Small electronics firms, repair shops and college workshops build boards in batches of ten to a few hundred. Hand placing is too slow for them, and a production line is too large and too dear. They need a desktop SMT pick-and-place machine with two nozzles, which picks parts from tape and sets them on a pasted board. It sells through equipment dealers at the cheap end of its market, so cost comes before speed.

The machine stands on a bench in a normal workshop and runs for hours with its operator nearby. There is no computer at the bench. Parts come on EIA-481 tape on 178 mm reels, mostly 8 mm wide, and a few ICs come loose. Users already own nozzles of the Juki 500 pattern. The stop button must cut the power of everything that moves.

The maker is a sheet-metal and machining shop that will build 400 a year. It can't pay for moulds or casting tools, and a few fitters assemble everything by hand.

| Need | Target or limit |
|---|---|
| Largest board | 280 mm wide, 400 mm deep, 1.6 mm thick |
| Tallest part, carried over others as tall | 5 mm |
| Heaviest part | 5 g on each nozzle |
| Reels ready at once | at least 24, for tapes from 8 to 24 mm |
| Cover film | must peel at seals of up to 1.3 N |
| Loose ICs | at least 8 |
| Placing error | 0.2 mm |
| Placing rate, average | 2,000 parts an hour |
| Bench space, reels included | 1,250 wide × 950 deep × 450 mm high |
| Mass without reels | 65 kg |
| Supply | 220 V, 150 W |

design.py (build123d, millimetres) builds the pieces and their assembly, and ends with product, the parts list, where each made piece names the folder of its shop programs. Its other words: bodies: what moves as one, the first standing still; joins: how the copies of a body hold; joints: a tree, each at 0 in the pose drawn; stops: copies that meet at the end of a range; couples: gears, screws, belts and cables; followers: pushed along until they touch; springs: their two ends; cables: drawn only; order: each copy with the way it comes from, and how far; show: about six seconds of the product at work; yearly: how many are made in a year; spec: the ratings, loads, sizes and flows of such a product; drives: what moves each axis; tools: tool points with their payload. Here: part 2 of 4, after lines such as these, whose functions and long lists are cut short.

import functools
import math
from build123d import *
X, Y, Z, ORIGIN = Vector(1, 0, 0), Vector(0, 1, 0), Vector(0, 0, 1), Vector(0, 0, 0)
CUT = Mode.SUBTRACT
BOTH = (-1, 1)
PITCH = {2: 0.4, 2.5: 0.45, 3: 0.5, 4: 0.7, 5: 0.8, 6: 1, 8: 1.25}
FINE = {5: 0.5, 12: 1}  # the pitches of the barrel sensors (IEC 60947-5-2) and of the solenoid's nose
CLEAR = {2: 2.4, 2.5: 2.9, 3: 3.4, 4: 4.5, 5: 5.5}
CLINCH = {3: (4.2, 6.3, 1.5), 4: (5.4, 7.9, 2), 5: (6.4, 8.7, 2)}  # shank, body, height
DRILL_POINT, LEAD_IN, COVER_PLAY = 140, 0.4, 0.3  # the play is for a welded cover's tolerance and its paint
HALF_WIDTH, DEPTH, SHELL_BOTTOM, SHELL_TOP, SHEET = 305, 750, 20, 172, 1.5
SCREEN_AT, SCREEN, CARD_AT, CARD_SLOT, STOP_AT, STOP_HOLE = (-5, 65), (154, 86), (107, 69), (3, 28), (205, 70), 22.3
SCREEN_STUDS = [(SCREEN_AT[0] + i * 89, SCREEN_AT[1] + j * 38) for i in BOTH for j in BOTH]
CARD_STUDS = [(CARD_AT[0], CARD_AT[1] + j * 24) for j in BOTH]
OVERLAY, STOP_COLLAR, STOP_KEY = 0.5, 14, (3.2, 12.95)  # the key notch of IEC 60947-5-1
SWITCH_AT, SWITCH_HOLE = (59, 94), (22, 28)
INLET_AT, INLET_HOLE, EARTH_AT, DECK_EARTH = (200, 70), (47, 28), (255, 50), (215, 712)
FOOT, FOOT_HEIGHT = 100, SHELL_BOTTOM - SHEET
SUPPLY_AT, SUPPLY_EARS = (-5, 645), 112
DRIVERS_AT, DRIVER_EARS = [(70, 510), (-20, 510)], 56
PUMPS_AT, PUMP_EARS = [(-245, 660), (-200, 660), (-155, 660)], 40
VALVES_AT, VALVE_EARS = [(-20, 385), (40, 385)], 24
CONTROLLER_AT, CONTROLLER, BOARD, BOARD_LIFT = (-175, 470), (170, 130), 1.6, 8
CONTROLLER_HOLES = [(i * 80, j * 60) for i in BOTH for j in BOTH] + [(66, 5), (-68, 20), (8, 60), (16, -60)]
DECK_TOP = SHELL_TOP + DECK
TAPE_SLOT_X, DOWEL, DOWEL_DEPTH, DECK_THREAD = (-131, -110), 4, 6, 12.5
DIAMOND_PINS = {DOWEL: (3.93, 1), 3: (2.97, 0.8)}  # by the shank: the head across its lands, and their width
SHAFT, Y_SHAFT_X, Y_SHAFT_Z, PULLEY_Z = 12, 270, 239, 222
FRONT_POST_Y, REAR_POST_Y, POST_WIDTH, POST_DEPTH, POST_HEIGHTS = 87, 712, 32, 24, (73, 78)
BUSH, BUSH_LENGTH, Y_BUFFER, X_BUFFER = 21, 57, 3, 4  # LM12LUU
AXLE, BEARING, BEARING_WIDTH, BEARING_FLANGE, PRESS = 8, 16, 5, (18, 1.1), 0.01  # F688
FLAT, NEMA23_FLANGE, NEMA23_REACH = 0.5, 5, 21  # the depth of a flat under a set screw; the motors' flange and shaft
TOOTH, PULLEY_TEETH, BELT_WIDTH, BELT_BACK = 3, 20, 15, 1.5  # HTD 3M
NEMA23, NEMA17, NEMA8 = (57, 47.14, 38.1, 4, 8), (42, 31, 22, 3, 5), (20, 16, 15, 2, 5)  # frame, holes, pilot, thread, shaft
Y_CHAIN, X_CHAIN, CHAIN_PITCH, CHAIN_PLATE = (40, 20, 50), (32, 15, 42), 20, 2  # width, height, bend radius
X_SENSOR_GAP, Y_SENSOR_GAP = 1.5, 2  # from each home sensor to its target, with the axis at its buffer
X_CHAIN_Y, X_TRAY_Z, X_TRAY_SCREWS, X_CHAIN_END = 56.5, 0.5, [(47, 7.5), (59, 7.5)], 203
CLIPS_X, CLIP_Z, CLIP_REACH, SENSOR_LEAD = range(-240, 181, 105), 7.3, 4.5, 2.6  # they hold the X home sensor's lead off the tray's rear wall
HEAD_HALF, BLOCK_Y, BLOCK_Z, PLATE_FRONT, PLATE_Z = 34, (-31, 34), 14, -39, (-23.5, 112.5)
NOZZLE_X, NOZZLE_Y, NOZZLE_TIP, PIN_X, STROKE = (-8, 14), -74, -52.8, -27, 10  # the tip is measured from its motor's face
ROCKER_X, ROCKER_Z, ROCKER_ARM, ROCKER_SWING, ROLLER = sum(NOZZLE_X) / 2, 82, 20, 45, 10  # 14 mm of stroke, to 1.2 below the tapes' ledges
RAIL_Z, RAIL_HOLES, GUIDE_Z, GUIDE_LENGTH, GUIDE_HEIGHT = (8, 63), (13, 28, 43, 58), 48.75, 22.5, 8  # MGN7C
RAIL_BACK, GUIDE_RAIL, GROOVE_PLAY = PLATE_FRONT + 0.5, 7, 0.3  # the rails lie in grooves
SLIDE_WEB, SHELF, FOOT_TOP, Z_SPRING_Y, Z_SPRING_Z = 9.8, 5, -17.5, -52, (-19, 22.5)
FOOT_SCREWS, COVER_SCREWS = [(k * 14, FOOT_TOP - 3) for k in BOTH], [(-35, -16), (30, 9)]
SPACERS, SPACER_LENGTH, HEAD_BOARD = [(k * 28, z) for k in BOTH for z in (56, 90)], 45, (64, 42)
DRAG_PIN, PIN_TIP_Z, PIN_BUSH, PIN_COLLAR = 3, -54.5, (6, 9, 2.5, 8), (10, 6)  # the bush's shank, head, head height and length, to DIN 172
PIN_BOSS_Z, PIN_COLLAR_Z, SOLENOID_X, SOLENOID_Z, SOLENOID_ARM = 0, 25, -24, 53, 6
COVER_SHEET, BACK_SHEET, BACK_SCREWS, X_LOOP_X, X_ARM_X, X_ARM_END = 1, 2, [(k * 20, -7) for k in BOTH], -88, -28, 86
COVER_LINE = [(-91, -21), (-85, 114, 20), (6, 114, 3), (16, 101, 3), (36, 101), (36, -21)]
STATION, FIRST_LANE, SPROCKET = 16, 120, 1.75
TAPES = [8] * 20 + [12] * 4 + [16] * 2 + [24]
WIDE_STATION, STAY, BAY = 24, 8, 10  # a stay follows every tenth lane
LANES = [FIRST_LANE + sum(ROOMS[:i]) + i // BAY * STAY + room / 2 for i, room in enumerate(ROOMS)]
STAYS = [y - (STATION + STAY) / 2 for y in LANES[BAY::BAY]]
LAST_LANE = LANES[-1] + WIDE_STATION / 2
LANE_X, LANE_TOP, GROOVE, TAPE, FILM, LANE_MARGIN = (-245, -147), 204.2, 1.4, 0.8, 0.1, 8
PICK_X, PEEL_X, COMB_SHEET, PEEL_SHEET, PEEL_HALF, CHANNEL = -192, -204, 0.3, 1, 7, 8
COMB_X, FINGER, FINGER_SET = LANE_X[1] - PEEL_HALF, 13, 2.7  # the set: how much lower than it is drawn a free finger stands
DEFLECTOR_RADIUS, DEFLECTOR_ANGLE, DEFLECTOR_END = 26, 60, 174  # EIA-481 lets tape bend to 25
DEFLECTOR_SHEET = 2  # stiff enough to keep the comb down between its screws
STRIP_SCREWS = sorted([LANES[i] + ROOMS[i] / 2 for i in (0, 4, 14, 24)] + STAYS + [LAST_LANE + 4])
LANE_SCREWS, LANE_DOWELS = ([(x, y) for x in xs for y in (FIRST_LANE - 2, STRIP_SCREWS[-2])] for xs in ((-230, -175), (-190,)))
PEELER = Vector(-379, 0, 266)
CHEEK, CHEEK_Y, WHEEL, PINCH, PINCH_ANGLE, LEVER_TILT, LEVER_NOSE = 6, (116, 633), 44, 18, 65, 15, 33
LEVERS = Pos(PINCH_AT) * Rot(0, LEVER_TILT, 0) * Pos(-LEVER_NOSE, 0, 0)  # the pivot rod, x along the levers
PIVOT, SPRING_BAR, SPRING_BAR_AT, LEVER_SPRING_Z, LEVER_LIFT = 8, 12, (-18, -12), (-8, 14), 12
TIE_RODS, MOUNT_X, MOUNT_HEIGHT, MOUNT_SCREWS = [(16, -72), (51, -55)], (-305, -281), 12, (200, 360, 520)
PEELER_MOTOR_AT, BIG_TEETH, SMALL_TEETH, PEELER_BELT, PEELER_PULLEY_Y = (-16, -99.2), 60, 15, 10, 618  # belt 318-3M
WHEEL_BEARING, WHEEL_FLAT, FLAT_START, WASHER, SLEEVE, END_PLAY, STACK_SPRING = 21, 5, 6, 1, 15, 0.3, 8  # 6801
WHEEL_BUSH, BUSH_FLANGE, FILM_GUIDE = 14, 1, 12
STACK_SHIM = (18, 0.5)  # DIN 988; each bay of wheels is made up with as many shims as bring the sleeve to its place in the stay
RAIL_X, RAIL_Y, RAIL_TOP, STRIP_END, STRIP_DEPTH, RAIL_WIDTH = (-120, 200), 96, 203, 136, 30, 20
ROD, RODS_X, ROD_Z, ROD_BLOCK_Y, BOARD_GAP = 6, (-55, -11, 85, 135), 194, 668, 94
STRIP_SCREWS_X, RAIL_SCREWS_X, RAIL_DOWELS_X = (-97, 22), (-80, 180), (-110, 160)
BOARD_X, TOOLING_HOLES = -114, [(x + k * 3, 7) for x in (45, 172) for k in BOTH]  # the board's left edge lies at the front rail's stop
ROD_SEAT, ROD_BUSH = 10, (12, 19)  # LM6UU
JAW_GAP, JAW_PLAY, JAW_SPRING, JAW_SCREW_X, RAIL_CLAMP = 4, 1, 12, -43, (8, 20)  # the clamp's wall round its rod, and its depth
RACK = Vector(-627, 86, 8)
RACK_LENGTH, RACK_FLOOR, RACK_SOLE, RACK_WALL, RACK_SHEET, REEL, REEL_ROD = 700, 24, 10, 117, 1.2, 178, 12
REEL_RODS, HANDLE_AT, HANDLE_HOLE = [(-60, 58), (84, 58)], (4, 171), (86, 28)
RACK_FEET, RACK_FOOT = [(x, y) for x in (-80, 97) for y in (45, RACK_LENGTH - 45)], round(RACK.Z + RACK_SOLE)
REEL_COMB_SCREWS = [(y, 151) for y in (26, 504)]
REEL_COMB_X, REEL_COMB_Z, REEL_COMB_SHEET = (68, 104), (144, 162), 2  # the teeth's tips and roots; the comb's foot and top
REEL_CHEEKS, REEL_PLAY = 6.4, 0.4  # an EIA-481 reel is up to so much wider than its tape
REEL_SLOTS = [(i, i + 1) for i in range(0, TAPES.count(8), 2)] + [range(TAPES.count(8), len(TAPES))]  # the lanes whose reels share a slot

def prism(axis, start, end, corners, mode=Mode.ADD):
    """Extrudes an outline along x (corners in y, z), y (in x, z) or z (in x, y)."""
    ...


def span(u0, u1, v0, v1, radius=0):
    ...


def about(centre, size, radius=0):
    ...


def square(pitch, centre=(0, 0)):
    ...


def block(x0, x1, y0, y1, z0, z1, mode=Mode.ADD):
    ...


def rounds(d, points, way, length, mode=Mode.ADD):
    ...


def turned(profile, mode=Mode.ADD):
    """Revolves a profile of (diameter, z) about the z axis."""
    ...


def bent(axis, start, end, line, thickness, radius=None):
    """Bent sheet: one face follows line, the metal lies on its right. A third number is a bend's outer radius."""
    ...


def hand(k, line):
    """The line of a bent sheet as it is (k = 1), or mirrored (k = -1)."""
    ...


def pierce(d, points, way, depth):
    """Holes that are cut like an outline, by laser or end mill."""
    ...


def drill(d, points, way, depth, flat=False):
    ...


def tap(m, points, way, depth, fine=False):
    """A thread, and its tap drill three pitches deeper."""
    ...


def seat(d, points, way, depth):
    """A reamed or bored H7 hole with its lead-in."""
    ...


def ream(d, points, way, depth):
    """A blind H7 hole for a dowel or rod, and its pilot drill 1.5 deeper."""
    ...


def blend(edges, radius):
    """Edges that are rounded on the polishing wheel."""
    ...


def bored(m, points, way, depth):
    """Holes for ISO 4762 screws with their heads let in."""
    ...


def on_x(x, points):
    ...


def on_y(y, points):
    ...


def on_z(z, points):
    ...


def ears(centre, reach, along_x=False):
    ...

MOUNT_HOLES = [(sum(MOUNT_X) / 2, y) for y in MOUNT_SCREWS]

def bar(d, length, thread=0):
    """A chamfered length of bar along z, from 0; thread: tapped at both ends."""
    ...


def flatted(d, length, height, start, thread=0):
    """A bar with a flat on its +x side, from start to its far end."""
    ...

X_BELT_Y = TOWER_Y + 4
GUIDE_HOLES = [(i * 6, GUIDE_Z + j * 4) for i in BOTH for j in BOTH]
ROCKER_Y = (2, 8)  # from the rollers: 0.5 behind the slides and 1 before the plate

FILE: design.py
def make_rocker():
    """About the y axis, its rollers' faces on y = 0. The finger is for the home sensor."""
    (y0, y1), end = ROCKER_Y, ROCKER_ARM + 3.5
    with BuildPart() as p:
        prism("y", y0, y1, [(-end, -4.5, 4), (-10, -4.5, 6), (-4, -8, 3), (4, -8, 3), (10, -4.5, 6), (end, -4.5, 4), (end, 4.5, 4), (3, 4.5, 4.5), (3, 29, 2), (-3, 29, 2), (-3, 4.5, 4.5), (-end, 4.5, 4)])
        rounds(5, [(k * ROCKER_ARM, 0, 0) for k in BOTH], Y, y0)
        seat(NEMA17[4], [(0, y1, 0)], -Y, y1 - y0)
        tap(3, [(k * ROCKER_ARM, 0, 0) for k in BOTH], Y, y1)
        tap(3, [(0, (y0 + y1) / 2, -8)], Z, 6)
    return p.part


HOLDER_Z, HOLDER_SCREWS = (-29, -8), (-11.5, -24)


def make_nozzle_holder():
    z0, z1 = HOLDER_Z
    with BuildPart() as p:
        turned([(0, z0), (13, z0), (14, z0 + 0.5), (14, z1 - 0.5), (13, z1), (0, z1)])
        drill(3, [(0, 0, z1)], -Z, z1 - z0)
        seat(NEMA8[4], [(0, 0, z1)], -Z, 7)
        seat(8, [(0, 0, z0)], Z, 9)
        tap(3, [(0, -7, HOLDER_SCREWS[0])], Y, 5)
        tap(3, [(0, -7, HOLDER_SCREWS[1])], Y, 4)
    return p.part


def make_drag_pin():
    """Runs in its own bushes, and the solenoid only pushes it. It is hard right through, to its tip. With its collar's set screw slack it pulls out downward."""
    d, top, tip = DRAG_PIN, PIN_COLLAR_Z + PIN_COLLAR[1], PIN_TIP_Z
    with BuildPart() as p:
        turned([(0, tip), (0.6, tip), (1.2, tip + 1), (1.2, tip + 3), (d, tip + 5), (d, top - 0.3), (d - 0.6, top), (0, top)])
    return p.part


def make_head_cover():
    with BuildPart() as p:
        bent("x", -HEAD_HALF - COVER_PLAY, HEAD_HALF + COVER_PLAY, COVER_LINE[:-1], COVER_SHEET)
        (y0, z0), (y1, z1) = COVER_LINE[0], COVER_LINE[1][:2]
        face = Plane((0, y0, z0), x_dir=X, z_dir=X.cross(Vector(0, y1 - y0, z1 - z0)))
        with BuildSketch(face):
            with Locations((0, 23)), GridLocations(12, 1, 3, 1):
                SlotOverall(28, 3, rotation=90)
        extrude(amount=-COVER_SHEET, mode=CUT)
    return p.part


def make_head_cover_side():
    """The way for shafts and belt is open below, so that the cover lifts off them. The head block's skirt fills it"""
    bottom, front, rear = COVER_LINE[0][1], X_BELT_Y - 5, X_BELT_Y + BELT_WIDTH + 2
    with BuildPart() as p:
        prism("x", 0, COVER_SHEET, COVER_LINE)
        prism("x", 0, COVER_SHEET, [(-30, bottom), (24, bottom), (24, BLOCK_Z, 4), (rear, BLOCK_Z), (rear, 55, 1), (front, 55, 1), (front, BLOCK_Z), (-30, BLOCK_Z, 12)], CUT)
        pierce(CLEAR[3], on_x(0, COVER_SCREWS), X, COVER_SHEET)
    return p.part


X_ARM_TOP = X_TRAY_Z + SHEET + 2 * X_CHAIN[2]
X_ARM_HOLES = [(X_ARM_X, X_CHAIN_Y + j * 5) for j in BOTH]


def make_head_back():
    """Stays on the head when the cover comes off. The X chain ends on its shelf, and the cables go in over its bend."""
    t, y, w, (_, top), (_, bottom) = BACK_SHEET, BLOCK_Y[1], HEAD_HALF - 0.2, *COVER_LINE[-2:]
    x = HEAD_HALF + COVER_SHEET - t
    with BuildPart() as p:
        bent("x", -w, x - 3, [(y, bottom), (y, X_ARM_TOP), (X_ARM_END, X_ARM_TOP)], t)
        block(x - 3, w, y, y + t, bottom, X_ARM_TOP - 8)
        bent("y", y + 6, X_ARM_END, [(0, X_ARM_TOP), (x, X_ARM_TOP), (x, top)], t)
        pierce(CLEAR[3], on_y(y, BACK_SCREWS), Y, t)
        pierce(CLINCH[3][0], on_z(X_ARM_TOP, X_ARM_HOLES), -Z, t)
    return p.part


def circuit_board(size, holes):
    with BuildPart() as p:
        prism("z", 0, BOARD, about((0, 0), size))
        pierce(3.2, on_z(0, holes), Z, BOARD)
    return p.part


HEAD_BOARD_Z = sum(z for _, z in SPACERS) / 4
HEAD_BOARD_HOLES = [(x, z - HEAD_BOARD_Z) for x, z in SPACERS]


def make_head_board():
    return circuit_board(HEAD_BOARD, HEAD_BOARD_HOLES)


def make_controller_board():
    return circuit_board(CONTROLLER, CONTROLLER_HOLES)


# ---------------------------------------------------------------- tape feed

STRIP_ENDS = (FIRST_LANE - LANE_MARGIN, LAST_LANE + LANE_MARGIN)
TAPE_Z = LANE_TOP - GROOVE


def make_lane_plate():
    """Grooves for EIA-481 tape; a channel under each clears the pockets and the pin."""
    with BuildPart() as p:
        block(*LANE_X, *STRIP_ENDS, DECK_TOP, LANE_TOP)
        for side, depth in ((0.2, GROOVE), (-0.8, CHANNEL)):
            with BuildSketch(Plane.XY.offset(LANE_TOP)):
                for y, w in zip(LANES, TAPES):
                    with Locations((sum(LANE_X) / 2, y)):
                        Rectangle(LANE_X[1] - LANE_X[0], w + 2 * side)
            extrude(amount=-depth, mode=CUT)
        tap(5, on_z(DECK_TOP, LANE_SCREWS), Z, DECK_THREAD)
        ream(DOWEL, on_z(DECK_TOP, LANE_DOWELS), Z, DOWEL_DEPTH + 1)
        tap(3, [(x, y, LANE_TOP) for x in (PEEL_X, COMB_X) for y in STRIP_SCREWS], -Z, 7)
    return p.part


def make_peel_bar():
    """The cover film is peeled back over its rounded, polished edge."""
    with BuildPart() as p:
        prism("z", 0, PEEL_SHEET, span(-PEEL_HALF, PEEL_HALF, *STRIP_ENDS))
        blend(p.edges().filter_by(Axis.Y), 0.45)
        pierce(CLEAR[3], [(0, y, 0) for y in STRIP_SCREWS], Z, PEEL_SHEET)
    return p.part


def make_finger_comb():
    """A sprung finger presses each tape's sprocket side, with 5 to 6 N on card and 4 to 5 N on embossed tape, so that it stays where the pin leaves it. Its tip turns up, clear of the pockets."""
    root, low = -PEEL_HALF - 2, TAPE - GROOVE
    with BuildPart() as finger:
        bent("y", -7.4, -0.4, [(0, 0), (root, 0), (root - FINGER, low), (root - FINGER - 4, low + 1.5)], COMB_SHEET, 2)
    with BuildPart() as p:
        prism("z", 0, COMB_SHEET, span(-PEEL_HALF, PEEL_HALF, *STRIP_ENDS))
        with Locations(*[(0, y + w / 2) for y, w in zip(LANES, TAPES)]):
            add(finger.part)
        pierce(CLEAR[3], [(0, y, 0) for y in STRIP_SCREWS], Z, COMB_SHEET)
    return p.part


def dive(z, end):
    """Where a line at the height z turns down under the deflector, and where it reaches the height end."""
    corner, top = LANE_X[1] + DEFLECTOR_RADIUS * math.tan(math.radians(DEFLECTOR_ANGLE / 2)), LANE_TOP + COMB_SHEET
    return [(corner + (top - level) / math.tan(math.radians(DEFLECTOR_ANGLE)), level) for level in (z, end)]


def make_tape_deflector():
    """Clamps the comb. A curved finger at each lane's end turns the spent tape down through the deck."""
    z = LANE_TOP + COMB_SHEET
    corner, tail = dive(z, DEFLECTOR_END)
    with BuildPart() as p:
        prism("z", z, z + DEFLECTOR_SHEET, span(COMB_X - PEEL_HALF, LANE_X[1] - 2, *STRIP_ENDS, 1))
        for y, w in zip(LANES, TAPES):
            bent("y", y - w / 2 - 1, y + w / 2 + 1, [tail, corner, (COMB_X, z)], DEFLECTOR_SHEET, DEFLECTOR_RADIUS)
        pierce(CLEAR[3], [(COMB_X, y, z) for y in STRIP_SCREWS], Z, DEFLECTOR_SHEET)
    return p.part


PIVOT_AT = (LEVERS.position.X, LEVERS.position.Z)
BAR_CENTRE = (LEVERS * Pos(SPRING_BAR_AT[0], 0, SPRING_BAR_AT[1])).position
MOUNT_Z = DECK_TOP - PEELER.Z
MOUNT_ENDS = [(x - PEELER.X, MOUNT_Z + MOUNT_HEIGHT / 2) for x in (MOUNT_X[0] + 6, MOUNT_X[1] - 6)]
CHEEK_SCREWS = [(BAR_CENTRE.X, BAR_CENTRE.Z), *TIE_RODS]


def cheek(k):
    """Its inner face is y = 0; k = 1 is the rear one, which carries the motor."""
    toe, t = MOUNT_X[1] - PEELER.X, k * CHEEK
    x, z = PEELER_MOTOR_AT
    heel = [(x + 24, MOUNT_Z, 8), (x + 24, z - 24, 5), (x - 24, z - 24, 5), (x - 24, -30, 20)] if k > 0 else [(7, MOUNT_Z, 8)]
    shoulder = [(39, 31, 28), (70, -42, 10)] if k > 0 else [(28, 29, 25), (62, -45)]
    with BuildPart() as p:
        prism("y", min(t, 0), max(t, 0), [(toe, MOUNT_Z), *heel, (-49 if k > 0 else -55, 37, 10), (-33, 50, 12), *shoulder, (70, -70, 6.5), (toe, -70, 2)])
        drill(18, [(0, t, 0)], Y * -k, CHEEK)
        seat(WHEEL_BEARING - PRESS, [(0, t, 0)], Y * -k, 4.5)
        drill(PIVOT + 0.1, on_y(0, [PIVOT_AT]), Y * k, 4, flat=True)
        drill(CLEAR[5], on_y(t, CHEEK_SCREWS), Y * -k, CHEEK)
        drill(CLEAR[4], on_y(t, MOUNT_ENDS), Y * -k, CHEEK)
        if k > 0:  # the motor shifts 0.6 each way, to tension its belt
            pierce(NEMA17[2] + 1.2, on_y(t, [PEELER_MOTOR_AT]), -Y, CHEEK)
            drill(NEMA17[3] + 1.2, on_y(t, square(NEMA17[1], PEELER_MOTOR_AT)), -Y, CHEEK)
    return p.part


def make_front_cheek():
    return cheek(-1)


def make_rear_cheek():
    return cheek(1)


PEELER_SPAN = CHEEK_Y[1] - CHEEK_Y[0]


def make_peeler_mount():
    with BuildPart() as p:
        block(MOUNT_X[0] - PEELER.X, MOUNT_X[1] - PEELER.X, *CHEEK_Y, MOUNT_Z, MOUNT_Z + MOUNT_HEIGHT)
        bored(4, [(x - PEELER.X, y, MOUNT_Z + MOUNT_HEIGHT) for x, y in MOUNT_HOLES], -Z, MOUNT_HEIGHT)
        tap(4, on_y(CHEEK_Y[0], MOUNT_ENDS), Y, 8)
        tap(4, on_y(CHEEK_Y[1], MOUNT_ENDS), -Y, 8)
    return p.part


def make_tie_rod():
    return bar(10, PEELER_SPAN, 5)


def make_pivot_rod():
    return bar(PIVOT, PEELER_SPAN + 7.6)


def make_spring_bar():
    w = SPRING_BAR / 2
    with BuildPart() as p:
        block(-w, w, *CHEEK_Y, -w, w)
        drill(6.8, [(0, y, w) for y in LANES], -Z, 2, flat=True)
        drill(CLEAR[4], [(0, y, -w) for y in STAYS], Z, SPRING_BAR)
        tap(5, [(0, CHEEK_Y[0], 0)], Y, 10.5)
        tap(5, [(0, CHEEK_Y[1], 0)], -Y, 10.5)
    return p.part


WHEEL_SHAFT_Y = (CHEEK_Y[0] - CHEEK - 0.5, CHEEK_Y[1] + CHEEK + 0.5 + END_PLAY)
REAR_BEARING_Y = WHEEL_SHAFT_Y[1] - END_PLAY - 5


def make_wheel_shaft():
    """Along z; the flat keys the washers and the pulley. Its edges are polished round, for the bushes that slip on it."""
    return flatted(SHAFT, WHEEL_SHAFT_Y[1] - WHEEL_SHAFT_Y[0], WHEEL_FLAT, FLAT_START, 5)


def tube(outer, bore, length):
    with BuildPart() as p:
        turned([(bore, 0), (outer, 0), (outer, length), (bore, length)])
    return p.part


def make_wheel_spacer():
    return tube(15, SHAFT + 0.1, FIRST_LANE - 0.5 - WHEEL_SHAFT_Y[0] - 5)


def make_rear_spacer():
    return tube(15, SHAFT + 0.1, REAR_BEARING_Y - (PEELER_PULLEY_Y + PEELER_BELT + 2))


def make_stay_sleeve():
    """Runs in a stay, and passes the stack's pressure through it."""
    return tube(SLEEVE - 0.1, SHAFT + 0.1, STAY - WASHER - STACK_SHIM[1])


def make_front_lever_spacer():
    return tube(12, PIVOT + 0.2, FIRST_LANE - CHEEK_Y[0])


def make_rear_lever_spacer():
    return tube(12, PIVOT + 0.2, CHEEK_Y[1] - LAST_LANE)


def make_drive_washer():
    with BuildPart() as p:
        with BuildSketch():
            Circle(12)
            Circle(SHAFT / 2 + 0.1, mode=CUT)
            with Locations((WHEEL_FLAT + 1.6, 0)):
                Rectangle(3, 8)
        extrude(amount=WASHER)
    return p.part


def film_wheel(room):
    """Its rim is knurled. Two flanged polymer bushes are its bearing and its friction lining: they slip on the washers at 2.2 N of film pull, which leaves 1.4 N at the seal, for the 1.3 N of EIA-481."""
    w = room - WASHER - 2 * BUSH_FLANGE
    with BuildPart() as p:
        turned([(WHEEL_BUSH, 0), (WHEEL - 1, 0), (WHEEL, 0.5), (WHEEL, w - 0.5), (WHEEL - 1, w), (WHEEL_BUSH, w)])
    return p.part


def make_film_wheel():
    return film_wheel(STATION)


def make_wide_film_wheel():
    return film_wheel(WIDE_STATION)


LEVER_BACK, LEVER_PLAY = [(-67, 9, 1), (-67, 18, 1), (22, 18, 4)], 0.2
BAR_TOP = SPRING_BAR_AT[1] + SPRING_BAR / 2


def lever(room):
    """Pivots on the y axis. A spring lifts the tail, and the roller in the fork nips the film with 5 N; pressed down, the tail's lug stops on the spring bar."""
    w, lug = (room - LEVER_PLAY) / 2, Vector(SPRING_BAR_AT[0] - SPRING_BAR / 2, 0, BAR_TOP).rotate(Axis.Y, LEVER_LIFT).Z
    with BuildPart() as p:
        prism("y", -w, w, [*LEVER_BACK, (39, 3, 4), (37, -5.5, 4), (-7, -7, 6), (-8.5, 6, 3.5), (-23, 6.5, 3.5), (-23, lug, 0.5), (-27, lug, 1), (-36, 7.5, 4)])
        prism("z", -10, 20, span(LEVER_NOSE - 14, 50, -4.5, 4.5, 4.2), CUT)
        drill(PIVOT + 0.1, [(0, -w, 0)], Y, 2 * w)
        seat(4 - 2 * PRESS, [(LEVER_NOSE, -w, 0)], Y, 2 * w)
        drill(7.5, [(SPRING_BAR_AT[0], 0, 4)], Z, LEVER_SPRING_Z[1] - 4, flat=True)
        drill(3.4, [(x, 0, 18) for x in (-58, -42)], -Z, 11)
    return p.part


def make_stay():
    """Ties pivot rod, spring bar and wheel shaft together, so that the levers' springs don't bow them. Its back lies flush with the levers."""
    w, hub = (STAY - LEVER_PLAY) / 2, LEVERS.inverse().position
    with BuildPart() as p:
        prism("y", -w, w, [*LEVER_BACK, (39, 3, 4), (hub.X + 18, hub.Z - 16, 14), (hub.X - 12, hub.Z - 16, 10), (-7.5, -18, 6), (-7.5, BAR_TOP, 4), (-25, BAR_TOP, 1), (-36, 7.5, 4)])
        for j in BOTH:
            pierce(26, [(hub.X, j * w, hub.Z)], Y * -j, 1.6)  # room for the washers
        seat(SLEEVE, [(hub.X, 1.6 - w, hub.Z)], Y, 2 * w - 3.2)
        drill(PIVOT + 0.1, [(0, -w, 0)], Y, 2 * w)
        tap(4, [(SPRING_BAR_AT[0], 0, BAR_TOP)], Z, 10)
    return p.part


def make_lever():
    return lever(STATION)


def make_wide_lever():
    return lever(WIDE_STATION)


def make_pinch_roller():
    with BuildPart() as p:
        turned([(4.1, 0), (PINCH - 1, 0), (PINCH, 0.5), (PINCH, 8.1), (PINCH - 1, 8.6), (4.1, 8.6)])
    return p.part


SPRINGS = {  # wire, outer diameter, active coils, free and fitted length
    "z": (0.5, 5, 32, 63, Z_SPRING_Z[1] - Z_SPRING_Z[0]),
    "lever": (0.7, 6, 12, 29, LEVER_SPRING_Z[1] - LEVER_SPRING_Z[0]),
    "stack": (1, 16, 3, 21, STACK_SPRING),
    "pin": (0.3, 4.2, 18, 32, PIN_COLLAR_Z - PIN_BOSS_Z - PIN_BUSH[2]),
    "jaw": (0.7, 8, 5, 20, JAW_SPRING),
}


def spring(name):
    wire, outer, _, _, fitted = SPRINGS[name]
    return tube(outer, outer - 2 * wire, fitted)


def make_z_spring():
    return spring("z")


def make_lever_spring():
    return spring("lever")


def make_stack_spring():
    return spring("stack")


def make_pin_spring():
    return spring("pin")


def make_jaw_spring():
    return spring("jaw")


# ---------------------------------------------------------------- board holder

LEDGE, BOARD_THICKNESS = 2, 1.6
RAIL_AT = RAIL_Y + RAIL_WIDTH + BOARD_GAP
CLAMP_ROD, THUMB_SCREW_Y = RODS_X[0], RAIL_CLAMP[1] - 6


def make_front_rail():
    """Its front face is y = 0. The board lies on the ledge, whose left end is the stop for X; a relief clears the board's corner."""
    ledge = RAIL_TOP - BOARD_THICKNESS
    with BuildPart() as p:
        block(*RAIL_X, 0, RAIL_WIDTH, DECK_TOP, RAIL_TOP)
        block(BOARD_X, RAIL_X[1], RAIL_WIDTH - LEDGE, RAIL_WIDTH, ledge, RAIL_TOP, CUT)
        prism("z", ledge, RAIL_TOP, span(BOARD_X, BOARD_X + 7, RAIL_WIDTH - LEDGE - 3.5, RAIL_WIDTH + 5, 3.2), CUT)
        ream(ROD, [(x, RAIL_WIDTH, ROD_Z) for x in RODS_X], -Y, ROD_SEAT)
        tap(4, [(x, RAIL_WIDTH - ROD_SEAT / 2, DECK_TOP) for x in RODS_X], Z, ROD_Z - DECK_TOP - 2)
        tap(4, [(x, 0, ROD_Z) for x in STRIP_SCREWS_X], Y, 11)
        drill(4, [(STRIP_END + 4, 0, ROD_Z)], Y, 5)
        drill(2.5, on_z(RAIL_TOP, TOOLING_HOLES), -Z, 4)
        tap(5, [(x, RAIL_WIDTH / 2, DECK_TOP) for x in RAIL_SCREWS_X], Z, DECK_THREAD)
        ream(DOWEL, [(x, RAIL_WIDTH / 2, DECK_TOP) for x in RAIL_DOWELS_X], Z, DOWEL_DEPTH + 1)
    return p.part


def make_pocket_strip():
    """Ten places for loose ICs, and a bin for rejects. An IC is pushed into its pocket's front left corner, which is relieved."""
    top = RAIL_TOP + 1
    with BuildPart() as p:
        block(RAIL_X[0], STRIP_END, -STRIP_DEPTH, 0, DECK_TOP, top)
        for i in range(10):
            prism("z", top - 1.5, top, about((RAIL_X[0] + 12 + 19 * i, -STRIP_DEPTH / 2), (16, 20), 2.2), CUT)
            pierce(4, [(RAIL_X[0] + 5.3 + 19 * i, -STRIP_DEPTH / 2 - 8.7, top)], -Z, 1.5)
        prism("z", top - 10, top, span(STRIP_END - 58, STRIP_END - 6, 4 - STRIP_DEPTH, -4, 4.5), CUT)
        bored(4, [(x, -STRIP_DEPTH, ROD_Z) for x in STRIP_SCREWS_X], Y, STRIP_DEPTH)
    return p.part


def make_sliding_rail():
    """Runs on four ball bushings, and is sprung against the board's rear edge."""
    with BuildPart() as p:
        block(BOARD_X, RAIL_X[1], 0, RAIL_WIDTH, DECK_TOP + 2, RAIL_TOP)
        block(BOARD_X, RAIL_X[1], 0, LEDGE, RAIL_TOP - BOARD_THICKNESS, RAIL_TOP, CUT)
        drill(ROD + 0.5, [(x, 0, ROD_Z) for x in RODS_X], Y, RAIL_WIDTH)
        seat(ROD_BUSH[0], [(x, 0, ROD_Z) for x in RODS_X], Y, ROD_BUSH[1] - 1)
        tap(3, [(JAW_SCREW_X, RAIL_WIDTH, ROD_Z)], -Y, 8)
    return p.part


def make_rail_clamp():
    """Locked on its rod by the thumb screw, it presses the sliding rail on the board with 10 N. The rail gives 4 mm, to change the board."""
    wall, depth = RAIL_CLAMP
    with BuildPart() as p:
        prism("y", 0, depth, span(CLAMP_ROD - wall, JAW_SCREW_X + 5, ROD_Z - 6.5, ROD_Z + 6.5, 1))
        drill(ROD + 0.1, [(CLAMP_ROD, 0, ROD_Z)], Y, depth)
        drill(8.5, [(CLAMP_ROD, 0, ROD_Z)], Y, JAW_SPRING - JAW_GAP, flat=True)
        drill(4.1, [(JAW_SCREW_X, 0, ROD_Z)], Y, depth)
        tap(4, [(CLAMP_ROD - wall, THUMB_SCREW_Y, ROD_Z)], X, wall - 2)
    return p.part


def make_rod_block():
    """Its screw is tightened with the sliding rail pushed up to it, so that it takes its place from the rod."""
    with BuildPart() as p:
        prism("z", DECK_TOP, RAIL_TOP, span(-8, 8, 0, 22, 1))
        drill(ROD + 0.1, [(0, 0, ROD_Z)], Y, 8, flat=True)
        tap(5, [(0, 14, DECK_TOP)], Z, DECK_THREAD)
    return p.part


def make_board_support():
    h = RAIL_TOP - BOARD_THICKNESS - DECK_TOP
    with BuildPart() as p:
        turned([(0, 0), (19, 0), (20, 0.5), (20, 3), (10, 3), (10, h - 4), (20, h - 4), (20, h - 0.5), (19, h), (0, h)])
    return p.part


# ---------------------------------------------------------------- reel rack

def make_rack_end():
    with BuildPart() as p:
        prism("y", 0, SHEET, [(-102, 8, 3), (-118, 95, 15), (-69, 193, 15), (45, 196, 40), (92, 184, 30), (118, 165, 3), (118, 8, 3), (81, 8, 3), (63, 22, 4), (-48, 22, 4), (-63, 8, 3)])
        prism("y", 0, SHEET, about(HANDLE_AT, HANDLE_HOLE, 6), CUT)
        pierce(CLEAR[5], on_y(0, REEL_RODS), Y, SHEET)
    return p.part


def make_rack_trough():
    """Its floor follows the arch in the end plates."""
    floor = [(RACK_WALL, RACK_SOLE), (81, RACK_SOLE), (63, RACK_FLOOR), (-48, RACK_FLOOR), (-63, RACK_SOLE), (-101, RACK_SOLE)]
    with BuildPart() as p:
        bent("y", SHEET, RACK_LENGTH - SHEET, [(RACK_WALL, 164), *floor, (-115, 92)], RACK_SHEET)
        pierce(CLINCH[4][0], on_z(RACK_SOLE, RACK_FEET), Z, RACK_SHEET)
        pierce(CLEAR[3], on_x(RACK_WALL, REEL_COMB_SCREWS), -X, RACK_SHEET)
    return p.part

def make_reel_comb():
    """Keeps the reels upright and in line with their lanes. Its slots take the widest reels of EIA-481: the 8 mm ones in pairs, and the others together."""
    t, x, (tip, root), (z0, z1) = REEL_COMB_SHEET, RACK_WALL - RACK_SHEET, REEL_COMB_X, REEL_COMB_Z
    with BuildPart() as p:
        bent("y", REEL_COMB_SCREWS[0][0] - 10, LAST_LANE - RACK.Y + 12, [(tip, z1), (x, z1), (x, z0)], t)
        with BuildSketch(Plane.XY.offset(z1)):
            for lanes in REEL_SLOTS:
                front, rear = (LANES[i] + k * TAPES[i] / 2 for i, k in zip((lanes[0], lanes[-1]), BOTH))
                with Locations((tip, (front + rear) / 2 - RACK.Y)):
                    Rectangle(2 * (root - tip), sum(TAPES[i] + REEL_CHEEKS for i in lanes) + REEL_PLAY)
        extrude(amount=-t, mode=CUT)
        pierce(CLINCH[3][0], on_x(x, REEL_COMB_SCREWS), -X, t)
    return p.part


def make_reel_rod():
    return bar(REEL_ROD, RACK_LENGTH - 2 * SHEET, 5)


# ---------------------------------------------------------------- bought parts, to their catalogue sizes

HEADS = {"ISO4762": {2: (3.8, 2, 1.5), 3: (5.5, 3, 2.5), 4: (7, 4, 3), 5: (8.5, 5, 4)},  # diameter, height, key
         "ISO7380": {3: (5.7, 1.65, 2), 4: (7.6, 2.2, 2.5), 5: (9.5, 2.75, 3)},
         "ISO10642": {3: (6.72, 1.86, 2), 4: (8.96, 2.48, 2.5), 5: (11.2, 3.1, 3)},
         "ISO4026": {3: (3, 0, 1.5), 4: (4, 0, 2)}}


def make_screw(standard, m, length):
    d, h, key = HEADS[standard][m]
    head = {"ISO4762": [(m, 0), (d, 0), (d, 0.9 * h), (d - 0.2 * h, h), (0, h)],
            "ISO7380": [(m, 0), (d, 0), (d, 0.15 * h), (0.9 * d, 0.4 * h), (0.7 * d, 0.75 * h), (0.42 * d + 0.3, h), (0, h)],
            "ISO10642": [(m, (m - d) / 2), (d, 0), (0, 0)], "ISO4026": [(m, 0), (0, 0)]}[standard]
    top = head[-1][1]
    with BuildPart() as p:
        turned([(0, -length), (0.77 * m, -length), (m, 0.12 * m - length), *head])
        with BuildSketch(Plane.XY.offset(top)):
            RegularPolygon(key / 2, 6, major_radius=False)
        extrude(amount=-0.42 * m, mode=CUT)
    return p.part


def revolved(profile):
    with BuildPart() as p:
        turned(profile)
    return p.part


def make_clinch_nut(m):
    shank, d, h = CLINCH[m]
    return revolved([(m, -0.9), (shank, -0.9), (shank, 0), (d, 0), (d, h), (m, h)])


def make_stud(m, length):
    return revolved([(0, 0), (m, 0), (m, length - 0.12 * m), (0.77 * m, length), (0, length)])


def make_dowel(d, length):
    return revolved([(0, 0), (0.8 * d, 0), (d, 0.1 * d), (d, length - 0.1 * d), (0.8 * d, length), (0, length)])


def make_diamond_pin(d, length):
    """Its head bears on two lands at +-y, and leaves 0.12 (4 mm pin) or 0.05 (3 mm) each way along x for the distance to the round dowel."""
    (head, land), neck = DIAMOND_PINS[d], length / 2
    with BuildPart() as p:
        turned([(0, 0), (0.8 * d, 0), (d, 0.1 * d), (d, neck), (head, neck), (head, length - 0.2 * d), (0.7 * d, length), (0, length)])
        for k in BOTH:
            prism("z", neck, length, hand(k, [(land / 2, d), (land / 2, head / 2 - 0.1), (0.35 * d, 0), (land / 2, 0.1 - head / 2), (land / 2, -d), (d, -d), (d, d)]), CUT)
    return p.part


def make_nut(m, flats, height):
    with BuildPart() as p:
        with BuildSketch():
            RegularPolygon(flats / 2, 6, major_radius=False)
            Circle(m / 2, mode=CUT)
        extrude(amount=height)
    return p.part


def make_toothed_washer():
    with BuildPart() as p:
        with BuildSketch():
            Circle(4)
            Circle(2.15, mode=CUT)
            with PolarLocations(4, 11):
                Rectangle(1.8, 0.6, mode=CUT)
        extrude(amount=0.5)
    return p.part


def make_board_spacer():
    with BuildPart() as p:
        with BuildSketch():
            RegularPolygon(2.5, 6, major_radius=False)
        extrude(amount=SPACER_LENGTH)
        rounds(3, [ORIGIN], -Z, 6)
        rounds(3, [Z * SPACER_LENGTH], -Z, 7, CUT)
    return p.part


def make_stator(size, length):
    """Its face is z = 0, and the shaft points up."""
    frame, holes, pilot, m, shaft = size
    w, c = frame / 2, frame / 14
    with BuildPart() as p:
        prism("z", -length, 0, [(i * a, j * b) for i, j, pairs in ((1, 1, 0), (-1, 1, 1), (-1, -1, 0), (1, -1, 1)) for a, b in ((w, w - c), (w - c, w))[::1 - 2 * pairs]])
        rounds(pilot - 0.04, [ORIGIN], Z, 1.6)
        if size == NEMA23:  # plain holes in a flange, with the corners behind it cut away
            pierce(5.1, on_z(0, square(holes)), -Z, NEMA23_FLANGE)
            for centre in square(frame):
                prism("z", -length, -NEMA23_FLANGE, about(centre, (19, 19), 4.5), CUT)
        else:
            rounds(m, on_z(0, square(holes)), -Z, 1.5 * m + 1, CUT)
        turned([(0, 2), (shaft + 0.1, 2), (shaft + 0.1, -6), (0.55 * frame, -6), (0.55 * frame, 6 - length), (shaft + 0.1, 6 - length), (shaft + 0.1, -length), (0, -length)], CUT)
    return p.part


def make_rotor(size, length, reach, bore=0):
    shaft, core = size[4], 0.55 * size[0] - 0.4
    with BuildPart() as p:
        turned([(bore, reach), (shaft - 0.8, reach), (shaft, reach - 0.4), (shaft, -6.05), (core, -6.05), (core, 6.05 - length), (shaft, 6.05 - length), (shaft, -length), (bore, -length)])
        if not bore:
            block(shaft / 2 - FLAT, shaft, -shaft, shaft, 5, reach, CUT)
    return p.part


def make_outer_ring(bore, outer, width, flange=()):
    """Of a ball bearing, with its two rubber seals set back."""
    seal = (bore + outer) / 2
    rim = [(flange[0], 0), flange, (outer, flange[1])] if flange else [(outer, 0)]
    return revolved([(bore, 0.3), (seal, 0.3), (seal, 0), *rim, (outer, width), (seal, width), (seal, width - 0.3), (bore, width - 0.3)])


def make_set_collar(bore, outer, width):
    with BuildPart() as p:
        add(tube(outer, bore, width))
        rounds(3, [(0, 0, width / 2)], X, outer / 2, CUT)
    return p.part


def make_ring_terminal():
    with BuildPart() as p:
        rounds(8, [ORIGIN], Z, 0.8)
        block(0, 9, -2, 2, 0, 0.8)
        block(9, 16, -2, 2, 0, 3.6)
        pierce(4.3, [ORIGIN], Z, 0.8)
    return p.part


def make_air_swivel():
    return revolved([(2.5, 0.1), (6, 0.1), (6, 0), (16, 0), (16, 5), (9, 6), (9, 13), (10, 13), (10, 15), (4, 15), (4, 8), (2.5, 8)])


def pulley_tip(teeth):
    return (teeth * TOOTH / math.pi - 0.76) / 2


CLAMP_HUB, HUB_SCREW = 22, Vector(7.5, 3, BELT_WIDTH + 7)


def make_pulley(teeth, width, bore, hub, boss, clamp=False):
    """The belt lies from z = 0 to width; boss stands out below the flange, the hub above it. clamp: the hub is slit, and a screw draws it shut."""
    r = pulley_tip(teeth)
    with BuildPart() as p:
        with BuildSketch(Plane.XY.offset(-0.5)):
            Circle(r)
            with PolarLocations(r - 0.3, teeth):
                Circle(0.9, mode=CUT)
        extrude(amount=width + 1)
        rounds(2 * r + 5, [(0, 0, -2), (0, 0, width + 0.5)], Z, 1.5)
        rounds(hub, [(0, 0, width + 2)], Z, 9 if clamp else 7)
        if boss:
            rounds(10.5, [(0, 0, -2)], -Z, boss)
        rounds(bore, [(0, 0, -5)], Z, width + 17, CUT)
        if clamp:
            block(0, hub, -0.5, 0.5, width + 2, width + 11, CUT)
            block(0, hub, -hub, hub, width + 2, width + 2.8, CUT)
            rounds(6, [HUB_SCREW], Y, hub, CUT)
            rounds(CLEAR[3], [HUB_SCREW], -Y, HUB_SCREW.Y, CUT)
            rounds(3, [HUB_SCREW], -Y, hub, CUT)
        else:
            rounds(3, [(0, 0, width + 5.5)], X, hub / 2, CUT)
    return p.part


def make_belt(first, second, distance, width):
    """Its back, round two pulleys of so many teeth at x = 0 and x = distance."""
    with BuildPart() as p:
        with BuildSketch():
            for more, mode in ((BELT_BACK, Mode.ADD), (0, CUT)):
                a, b = pulley_tip(first) + more, pulley_tip(second) + more
                s = (a - b) / distance
                c = math.sqrt(1 - s * s)
                with BuildLine():
                    ThreePointArc((a * s, a * c), (-a, 0), (a * s, -a * c))
                    Line((a * s, -a * c), (distance + b * s, -b * c))
                    ThreePointArc((distance + b * s, -b * c), (distance + b, 0), (distance + b * s, b * c))
                    Line((distance + b * s, b * c), (a * s, a * c))
                make_face(mode=mode)
        extrude(amount=width)
    return p.part


COUPLING_SCREWS = (5, 20)


def make_coupling():
    with BuildPart() as p:
        turned([(AXLE, 0), (19, 0), (19, 9), (17, 9), (17, 16), (19, 16), (19, 25), (AXLE, 25)])
        rounds(3, [(0, 0, z) for z in COUPLING_SCREWS], X, 10, CUT)
    return p.part


def chain(size, lying, straight, end, holes):
    """Links about the y axis: a lower run, a bend that opens to +x, and an upper run, with an end bracket at end (x, z)."""
    w, h, r = size[0] / 2, size[1] / 2, size[2]
    bend, lower, upper = (round(length / CHAIN_PITCH) for length in (math.pi * r, lying, straight))
    pins = [Vector(lying * i / lower, -r) for i in range(lower, 0, -1)]
    pins += [Vector(0, -r).rotate(Axis.Z, -180 * i / bend) for i in range(bend + 1)]
    pins += [Vector(straight * (i + 1) / upper, r) for i in range(upper)]
    links = [Location((a + b) / 2, (0, 0, math.degrees(math.atan2((b - a).Y, (b - a).X)))) for a, b in zip(pins, pins[1:])]
    with BuildSketch(Plane.XZ) as band:
        with BuildLine():
            Polyline((lying or 1, -r - h), (0, -r - h))
            ThreePointArc((0, -r - h), (-r - h, 0), (0, r + h))
            Polyline((0, r + h), (straight or 1, r + h), (straight or 1, r - h), (0, r - h))
            ThreePointArc((0, r - h), (h - r, 0), (0, h - r))
            Polyline((0, h - r), (lying or 1, h - r), (lying or 1, -r - h))
        make_face()
    with BuildSketch(Plane.XZ) as eyes:
        with Locations(*pins[1:-1]):
            Circle(h - 1.2)
    with BuildSketch(Plane.XZ) as bars:
        with Locations(*links), Locations((0, h - 1.2), (0, 1.2 - h)):
            Rectangle(0.45 * CHAIN_PITCH, 2)
        if lower:
            with Locations(*links[1:lower]), Locations((0, 1.2 - h)):
                Rectangle(0.8 * CHAIN_PITCH, 2)
    with BuildPart() as p:
        for k in BOTH:
            extrude(Pos(0, k * (w - 3.2), 0) * band.sketch, 2.6, dir=Y * k)
            extrude(Pos(0, k * (w - 0.6), 0) * eyes.sketch, 0.6, dir=Y * k)
        extrude(bars.sketch, w - 3.2, both=True)
        x, z = end
        block(x - 14, x, 3.2 - w, w - 3.2, z, z + 2 * h, CUT)
        block(x - 14, x, 1 - w, w - 1, z, z + CHAIN_PLATE)
        pierce(CLEAR[3], [(x - 7, y, z) for y in holes], Z, CHAIN_PLATE)
    return p.part


def make_chain_run(size, length, holes):
    r, h = size[2], size[1] / 2
    with BuildPart() as p:
        add(chain(size, length, 0, (length, -r - h), holes))
        block(-2 * r, 2 * r, -r, r, h - r + 0.1, 2 * r, CUT)
        block(-r, 1.5 * CHAIN_PITCH, 3.2 - size[0] / 2, size[0] / 2 - 3.2, h - r - 2.3, 0, CUT)
    return max(p.part.solids(), key=lambda s: s.volume)


def make_chain_loop(size, straight, holes):
    r, h = size[2], size[1] / 2
    with BuildPart() as p:
        add(chain(size, 0, straight, (straight, r - h), holes))
        block(-2 * r, 2 * r, -r, r, -2 * r, h - r + 0.4, CUT)
    return max(p.part.solids(), key=lambda s: s.volume)


def make_guide_rail():
    with BuildPart() as p:
        block(-GUIDE_RAIL / 2, GUIDE_RAIL / 2, -4.8, 0, *RAIL_Z)
        for k in BOTH:
            block(k * GUIDE_RAIL / 2, k * 3.05, -3.35, -2.65, *RAIL_Z, CUT)
        pierce(CLEAR[2], [(0, 0, z) for z in RAIL_HOLES], -Y, 4.8)
        pierce(4.2, [(0, -4.8, z) for z in RAIL_HOLES], Y, 2.3)
    return p.part


def make_rail_block():
    z0, z1 = GUIDE_Z - GUIDE_LENGTH / 2, GUIDE_Z + GUIDE_LENGTH / 2
    with BuildPart() as p:
        block(-8.5, 8.5, -GUIDE_HEIGHT, -1.5, z0, z1)
        block(-3.53, 3.53, -4.85, 0, z0, z1, CUT)
        for k in BOTH:
            block(k * 3.53, k * 3.1, -3.3, -2.7, z0, z1)
        pierce(2, on_y(-GUIDE_HEIGHT, GUIDE_HOLES), Y, 2.7)
    return p.part


def make_solenoid():
    """Stands on z = 0 with its threaded nose below."""
    return revolved([(3.1, -6), (12, -6), (12, 0), (20, 0), (20, 40), (4.1, 40), (4.1, 38), (9.2, 38), (9.2, 16 - STROKE), (3.1, 16 - STROKE)])


def make_plunger():
    tip = PIN_COLLAR_Z + PIN_COLLAR[1] - SOLENOID_Z
    return revolved([(0, tip), (3, tip), (3, 16), (9, 16), (9, 38), (4, 38), (4, 40 + STROKE), (0, 40 + STROKE)])


def make_flanged_bush(bore, shank, flange, height, length):
    """Its flange's outer face is z = 0."""
    return revolved([(bore, 0), (flange, 0), (flange, height), (shank, height), (shank, length - 0.4), (shank - 0.4, length), (bore, length)])


def make_shoulder_screw(length):
    """Its shoulder stands on z = 0."""
    return revolved([(0, -7), (2.3, -7), (3, -6.6), (3, 0), (4, 0), (4, length), (7, length), (7, length + 3), (0, length + 3)])


def make_cable_tie(length, width):
    with BuildPart() as p:
        with BuildSketch():
            SlotOverall(length + 2, width + 2)
            with Locations((length / 2 + 3, 0)):
                Rectangle(5, 5)
            SlotOverall(length, width, mode=CUT)
        extrude(amount=1.8, both=True)
    return p.part


def make_cable_clip():
    """Its adhesive pad is y = 0; the lead runs along x, and snaps in from behind."""
    r = SENSOR_LEAD / 2
    with BuildPart() as p:
        prism("y", 0, 1, about((0, 0), (16, 7), 1))
        prism("x", -3, 3, span(0, CLIP_REACH + r + 1, -r - 1, r + 1, 1))
        pierce(SENSOR_LEAD, [(-3, CLIP_REACH, 0)], X, 6)
        block(-3, 3, CLIP_REACH, 2 * CLIP_REACH, 0.3 - r, r - 0.3, CUT)
    return p.part


def make_edge_strip(length):
    """Pushed over a sheet that lies on z = 0 and ends at y = 0."""
    with BuildPart() as p:
        prism("x", 0, length, [(-4, -0.8), (0.8, -0.8, 0.7), (0.8, SHEET + 0.8, 0.7), (-4, SHEET + 0.8)])
        block(0, length, -4, 0, 0, SHEET, CUT)
    return p.part


def make_nozzle():
    """Juki 500 pattern, with a sprung tip. Its shank is greased, to seal, and grooved for the ball plunger."""
    z, d, ball = HOLDER_Z[0], 7.98, HOLDER_SCREWS[1]
    groove = [(d, ball - 0.9), (7.1, ball - 0.3), (7.1, ball + 0.3), (d, ball + 0.9)]
    return revolved([(1, NOZZLE_TIP), (1.5, NOZZLE_TIP), (2.4, NOZZLE_TIP + 4), (2.4, z - 11), (d, z - 11), *groove, (d, z + 8.5), (7, z + 9), (3, z + 9), (3, z - 10), (1.6, z - 10.7), (1.6, NOZZLE_TIP + 3)])


def make_nozzle_collar():
    z = HOLDER_Z[0] - 6
    return revolved([(7.98, z), (15.5, z), (15.5, z - 2), (11, z - 3), (9.5, z - 7), (2.4, z - 7), (2.4, z - 5), (7.98, z - 5)])


def make_flat_sensor():
    with BuildPart() as p:
        prism("z", 0, 8, span(-11, POST_DEPTH / 2 + Y_BUFFER - Y_SENSOR_GAP, -5, 6, 1))
        pierce(CLEAR[3], [(k * 7, 0, 0) for k in BOTH], Z, 8)
    return p.part


def unit(base, holes, *boxes):
    """A boxed unit on a 2 mm foot plate; each box is its size in x, y and z, and where it stands."""
    with BuildPart() as p:
        prism("z", 0, 2, about((0, 0), base, 2))
        for sx, sy, sz, x, y in boxes:
            prism("z", 2, 2 + sz, about((x, y), (sx, sy), 1))
        pierce(CLEAR[3], on_z(0, holes), Z, 2)
    return p.part


def make_supply():
    return unit((235, 115), ears((0, 0), SUPPLY_EARS, True), (195, 115, 28, -10, 0), (20, 90, 14, 97, 0))


def make_driver():
    return unit((75, 120), ears((0, 0), DRIVER_EARS), (63, 102, 32, 6, 0), (12, 80, 14, -31, 0))


def make_pump():
    with BuildPart() as p:
        add(unit((32, 90), ears((0, 0), PUMP_EARS), (30, 22, 32, 0, -20), (12, 20, 6, 0, 12)))
        rounds(27, [(0, -9, 19)], Y, 42)
        rounds(4, [(0, -31, 26)], -Y, 6)
    return p.part


def make_valve():
    with BuildPart() as p:
        add(unit((20, 56), ears((0, 0), VALVE_EARS), (18, 38, 18, 0, 0), (15, 16, 32, 0, 9)))
        rounds(10, [(0, -9, 20)], Z, 22)  # its filter
    return p.part


def behind_panel(centre, studs, plate, body):
    """Clamped to the panel's inner face, z = 0."""
    prism("z", -2, 0, about(centre, plate, 2))
    prism("z", -body[2], -2, about(centre, body[:2], 1))
    pierce(CLEAR[3], on_z(0, studs), -Z, 2)


def make_screen():
    with BuildPart() as p:
        behind_panel(SCREEN_AT, SCREEN_STUDS, (188, 100), (166, 98, 12))
        prism("z", 0, SHEET, about(SCREEN_AT, SCREEN, 1))
    return p.part


def make_card_reader():
    with BuildPart() as p:
        behind_panel(CARD_AT, CARD_STUDS, (14, 58), (10, 36, 34))
        prism("z", -30, 0, about(CARD_AT, (2.4, 25)), CUT)
    return p.part


def make_stop_button():
    with BuildPart() as p:
        turned([(0, -12), (22, -12), (22, STOP_COLLAR), (26, STOP_COLLAR), (26, 18), (39, 18), (40, 20), (40, 27), (36, 31), (24, 33), (0, 34)])
        rounds(2.4, [Vector(20.4, 0, 18).rotate(Axis.Z, 15 * i) for i in range(24)], Z, 12, CUT)
        block(-1.4, 1.4, 0, STOP_KEY[1] - 0.3, -SHEET - OVERLAY, 0)
    return p.part


def make_stop_disc():
    """With the yellow collar under the mushroom."""
    return revolved([(STOP_HOLE, 0), (60, 0), (60, 1), (32, 1), (32, STOP_COLLAR - 1), (30, STOP_COLLAR), (STOP_HOLE, STOP_COLLAR)])


def make_stop_contacts():
    with BuildPart() as p:
        prism("z", -48, -SHEET - OVERLAY, about((0, 0), (30, 38), 2))
        rounds(22, [ORIGIN], -Z, 12.5, CUT)
    return p.part


def panel_unit(bezel, hole, depth):
    """Snaps into a wall whose outer face is z = 0."""
    prism("z", 0, 2, about((0, 0), bezel, 1.5))
    prism("z", -depth, 0, about((0, 0), (hole[0] - 0.2, hole[1] - 0.2), 1))
    for k in BOTH:
        prism("y", -4, 4, [(k * (hole[0] / 2 - 1), -SHEET - 0.05), (k * (hole[0] / 2 + 0.4), -SHEET - 0.05), (k * (hole[0] / 2 - 1), -SHEET - 8)])


def make_switch():
    with BuildPart() as p:
        panel_unit((SWITCH_HOLE[0] + 5, SWITCH_HOLE[1] + 5), SWITCH_HOLE, 24)
    return p.part


def make_switch_rocker():
    with BuildPart() as p:
        prism("x", -8, 8, [(-11, 2), (11, 2), (11, 3), (0, 4), (-11, 8)])
    return p.part


def make_inlet():
    with BuildPart() as p:
        panel_unit((INLET_HOLE[0] + 5, INLET_HOLE[1] + 5), INLET_HOLE, 40)
        prism("z", -16, 2, [(-20, -9), (4, -9), (4, 4), (-1, 9), (-15, 9), (-20, 4)], CUT)
    return p.part


def make_grommet(d):
    return revolved([(d - 8, -SHEET - 2), (d + 2, -SHEET - 2), (d + 2, -SHEET), (d, -SHEET), (d, 0), (d + 6, 0), (d + 6, 2), (d - 8, 2)])


def make_foot():
    with BuildPart() as p:
        prism("z", 0, FOOT_HEIGHT, about((0, 0), (FOOT, FOOT), 8))
        pierce(CLEAR[5], [ORIGIN], Z, FOOT_HEIGHT)
        pierce(14, [ORIGIN], Z, FOOT_HEIGHT - 6)
    return p.part


def make_rack_foot():
    return revolved([(10, 0), (23, 0), (26, 2), (29, RACK_FOOT), (CLEAR[4], RACK_FOOT), (CLEAR[4], RACK_FOOT - 4), (10, RACK_FOOT - 4)])


def make_handle():
    with BuildPart() as p:
        w, h = HANDLE_HOLE[0] / 2, HANDLE_HOLE[1] / 2
        prism("z", 0, 2.5, [(-w - 4, h + 4, 2), (w + 4, h + 4, 2), (w + 4, -h - 4, 11), (-w - 4, -h - 4, 11)])
        prism("z", -6, 0, about((0, 0), (2 * w - 0.2, 2 * h - 0.2), 6))
        for k in BOTH:
            prism("y", -4, 4, [(k * (w - 1), -SHEET - 0.05), (k * (w + 0.4), -SHEET - 0.05), (k * (w - 1), -6)])
        prism("z", -6, 2.5, about((0, -3), (64, 18), 8.5), CUT)
    return p.part


REEL_CENTRE = RACK + ((REEL_RODS[0][0] + REEL_RODS[1][0]) / 2, -RACK.Y, REEL_RODS[0][1] + math.sqrt((REEL + REEL_ROD) ** 2 - (REEL_RODS[1][0] - REEL_RODS[0][0]) ** 2) / 2)
WOUND = 2 * (TAPE_Z - REEL_CENTRE.Z)


def make_reel(tape):
    """EIA-481, 178 mm, with all but the last turn of its tape."""
    w = tape / 2 + 0.3
    return revolved([(13, -w - 1.2), (REEL, -w - 1.2), (REEL, -w), (WOUND, -w), (WOUND, w), (REEL, w), (REEL, w + 1.2), (13, w + 1.2)])


def film_line():
    """From the peel bar's edge, under the carriage and round the upper tie rod's sleeve to the film wheel."""
    rod, edge, r = Vector(TIE_RODS[1][0] + PEELER.X, TIE_RODS[1][1] + PEELER.Z), PEEL_X + PEEL_HALF + 0.2, FILM_GUIDE / 2 + 0.2
    to_wheel = Vector(PEELER.X, PEELER.Z) - rod
    rise = to_wheel.normalized().rotate(Axis.Z, -math.degrees(math.asin((WHEEL / 2 + r + 0.1) / to_wheel.length)))
    corner = rod + (-r * math.tan(math.radians(rise.get_angle(-X) / 2)), -r)
    end, over_bar = corner + rise * (to_wheel + rod - corner).dot(rise), LANE_TOP + PEEL_SHEET + 0.1
    return [(edge, TAPE_Z + TAPE / 2), (edge, over_bar, 0.2), (corner.X, corner.Y, r), (end.X, end.Y)]


def make_tape(width):
    """From its reel, along its lane and down through the deck."""
    top = TAPE_Z + TAPE
    corner, tail = ((x - 0.1, z) for x, z in dive(top, SHELL_TOP - 14))
    with BuildPart() as p:
        rounds(WOUND + 2 * TAPE, [REEL_CENTRE - Y * width / 2], Y, width)
        rounds(WOUND, [REEL_CENTRE - Y * width / 2], Y, width, CUT)
        bent("y", -width / 2, width / 2, [(REEL_CENTRE.X, top), (*corner, DEFLECTOR_RADIUS), tail], TAPE)
        bent("y", 0.1 - width / 2, width / 2 - 2.6, film_line(), FILM)
        pierce(1.5, [(PICK_X + 4 * i, width / 2 - SPROCKET, top) for i in range(4)], -Z, TAPE)
    return p.part


def make_workpiece():
    with BuildPart() as p:
        block(BOARD_X, -11, -LEDGE, BOARD_GAP + LEDGE, -BOARD_THICKNESS, 0)
    return p.part


# ---------------------------------------------------------------- the pieces

ALUMINIUM, STEEL, ZINC_SHEET, STAINLESS, SHAFTING = "aluminium 6061-T6", "steel DC01", "galvanised steel DX51D", "stainless steel 304", "hardened shaft steel"
WHITE, BLUE, BRIGHT = "#eceef2 paint", "#1f3aa8 paint", "aluminium"
MAKERS, PIECES = {}, {}


def made(material, finish, *names, **more):
    for name in names:
        folder = name.lower().replace(" ", "_")
        MAKERS[name], PIECES[name] = globals()["make_" + folder], {"folder": folder, "material": material, "finish": finish, **more}


def bought(name, catalogue, maker, *sizes, **more):
    MAKERS[name], PIECES[name] = functools.partial(maker, *sizes), {"bought": catalogue, **more}


def thread(m, start, way, length, male=False, fine=False):
    return {"male": male, "d": m, "pitch": (FINE if fine else PITCH)[m], "from": list(Vector(start)), "to": list(Vector(start) + way * length)}


def stepper(name, catalogue, size, length, reach, grams, bore=0, finish="black paint"):
    bought(name + " stator", catalogue, make_stator, size, length, material="steel", finish=finish, grams=0.75 * grams,
           threads=[thread(size[3], at, -Z, 1.5 * size[3] + 1) for at in on_z(0, square(size[1])) if size != NEMA23])
    bought(name + " rotor", catalogue, make_rotor, size, length, reach, bore, material="steel", finish="steel", grams=0.25 * grams)


def ball_bearing(number, bore, split, outer, width, grams, *flange):
    catalogue = f"sealed ball bearing {number}-2RS, {bore} x {outer} x {width}"
    bought(f"Inner ring {number}", catalogue, tube, split, bore, width, material="steel", finish="steel", grams=0.3 * grams)
    bought(f"Outer ring {number}", catalogue, make_outer_ring, split + 0.1, outer, width, flange, material="steel", finish="steel", grams=0.7 * grams)


def timing_pulley(name, teeth, width, bore, hub, boss, finish, grams):
    bought(name, f"timing pulley HTD 3M, {teeth} teeth, {width} wide, bore {bore}", make_pulley, teeth, width, bore, hub, boss, material="aluminium", finish=finish, grams=grams,
           threads=[thread(3, (hub / 2, 0, width + 5.5), -X, (hub - bore) / 2)])


made(STEEL, WHITE, "Front panel", "Left wall", "Right wall", "Rear wall", "Head cover", "Head cover side", "Head back", "Rack end", "Rack trough", "Reel comb")
made(STEEL, BLUE, "Left hood top", "Left hood inner", "Left hood outer", "Right hood top", "Right hood inner", "Right hood outer", "Chute rim")
made(STEEL, "#14206e paint", "Chute")
made("mild steel S235", "zinc steel", "Y motor mount")
made(ZINC_SHEET, "zinc steel", "Bottom cover", "Electrics tray", "Hatch", "Home flag")
made(STAINLESS, "stainless steel", "Front tray bracket", "Rear tray bracket", "Y chain tray", "X chain tray", "Y chain arm", "Peel bar", "Tape deflector", "Drive washer")
made("stainless spring steel 301", "stainless steel", "Finger comb", flexible=True)
made("PC", "#d3d0e6 plastic", "Overlay")
made(ALUMINIUM, BRIGHT, "Deck", "Front post", "Rear post", "Belt clamp", "Belt tensioner", "Left carriage", "Right carriage", "X motor plate", "Head block", "Head plate", "Head foot", "Solenoid arm", "Z slide", "Rocker",
     "Lane plate", "Front cheek", "Rear cheek", "Peeler mount", "Spring bar", "Stay", "Lever", "Wide lever", "Film wheel", "Wide film wheel", "Tie rod", "Reel rod",
     "Wheel spacer", "Rear spacer", "Front lever spacer", "Rear lever spacer", "Front rail", "Pocket strip", "Sliding rail", "Rail clamp", "Rod block", "Board support")
made(SHAFTING, "chrome", "Pivot rod", "Cross shaft", "Wheel shaft", "Jack shaft", "Idler axle")
made("tool steel O1", "blackened steel", "Drag pin")
made("brass C360", "brass", "Nozzle holder")
made("acetal (POM)", "#d8d8c4 plastic", "Pinch roller", "Stay sleeve")
made("spring steel", "steel", "Z spring", "Lever spring", "Stack spring", "Pin spring", "Jaw spring")
made("FR4", "green", "Controller board", "Head board")

R_MOTOR, R_LENGTH, PEELER_CENTRES = "hollow-shaft stepper motor NEMA 8, 0.02 N m, 0.6 A, with air swivel", 30, math.hypot(*PEELER_MOTOR_AT)
stepper("Y motor", "stepper motor NEMA 23, 2.0 N m, 3 A", NEMA23, 76, NEMA23_REACH, 1050, finish=BRIGHT)
stepper("X motor", "stepper motor NEMA 23, 1.2 N m, 2.8 A", NEMA23, 56, NEMA23_REACH, 700)
stepper("Z motor", "stepper motor NEMA 17, 0.36 N m, 1.2 A", NEMA17, 38, 20, 280)
stepper("Peeler motor", "stepper motor NEMA 17, 0.65 N m, 1.2 A, shaft 30 long", NEMA17, 60, 30, 480)
stepper("R motor", R_MOTOR, NEMA8, R_LENGTH, 15, 56, 2.5)
bought("Air swivel", R_MOTOR, make_air_swivel, material="brass", finish="nickel", grams=8)
SOLENOID, GUIDE, NOZZLE = f"tubular push solenoid 20 x 40 with conical plunger, 24 V 1.2 A at 25% duty, 2 N at {STROKE} mm", "miniature linear guide MGN7C x 55", "pick-up nozzle, Juki 504 pattern"
bought("Solenoid", SOLENOID, make_solenoid, material="steel", finish="zinc steel", grams=66, threads=[thread(12, ORIGIN, -Z, 6, True, fine=True)])
bought("Plunger", SOLENOID, make_plunger, material="steel", finish="steel", grams=14)
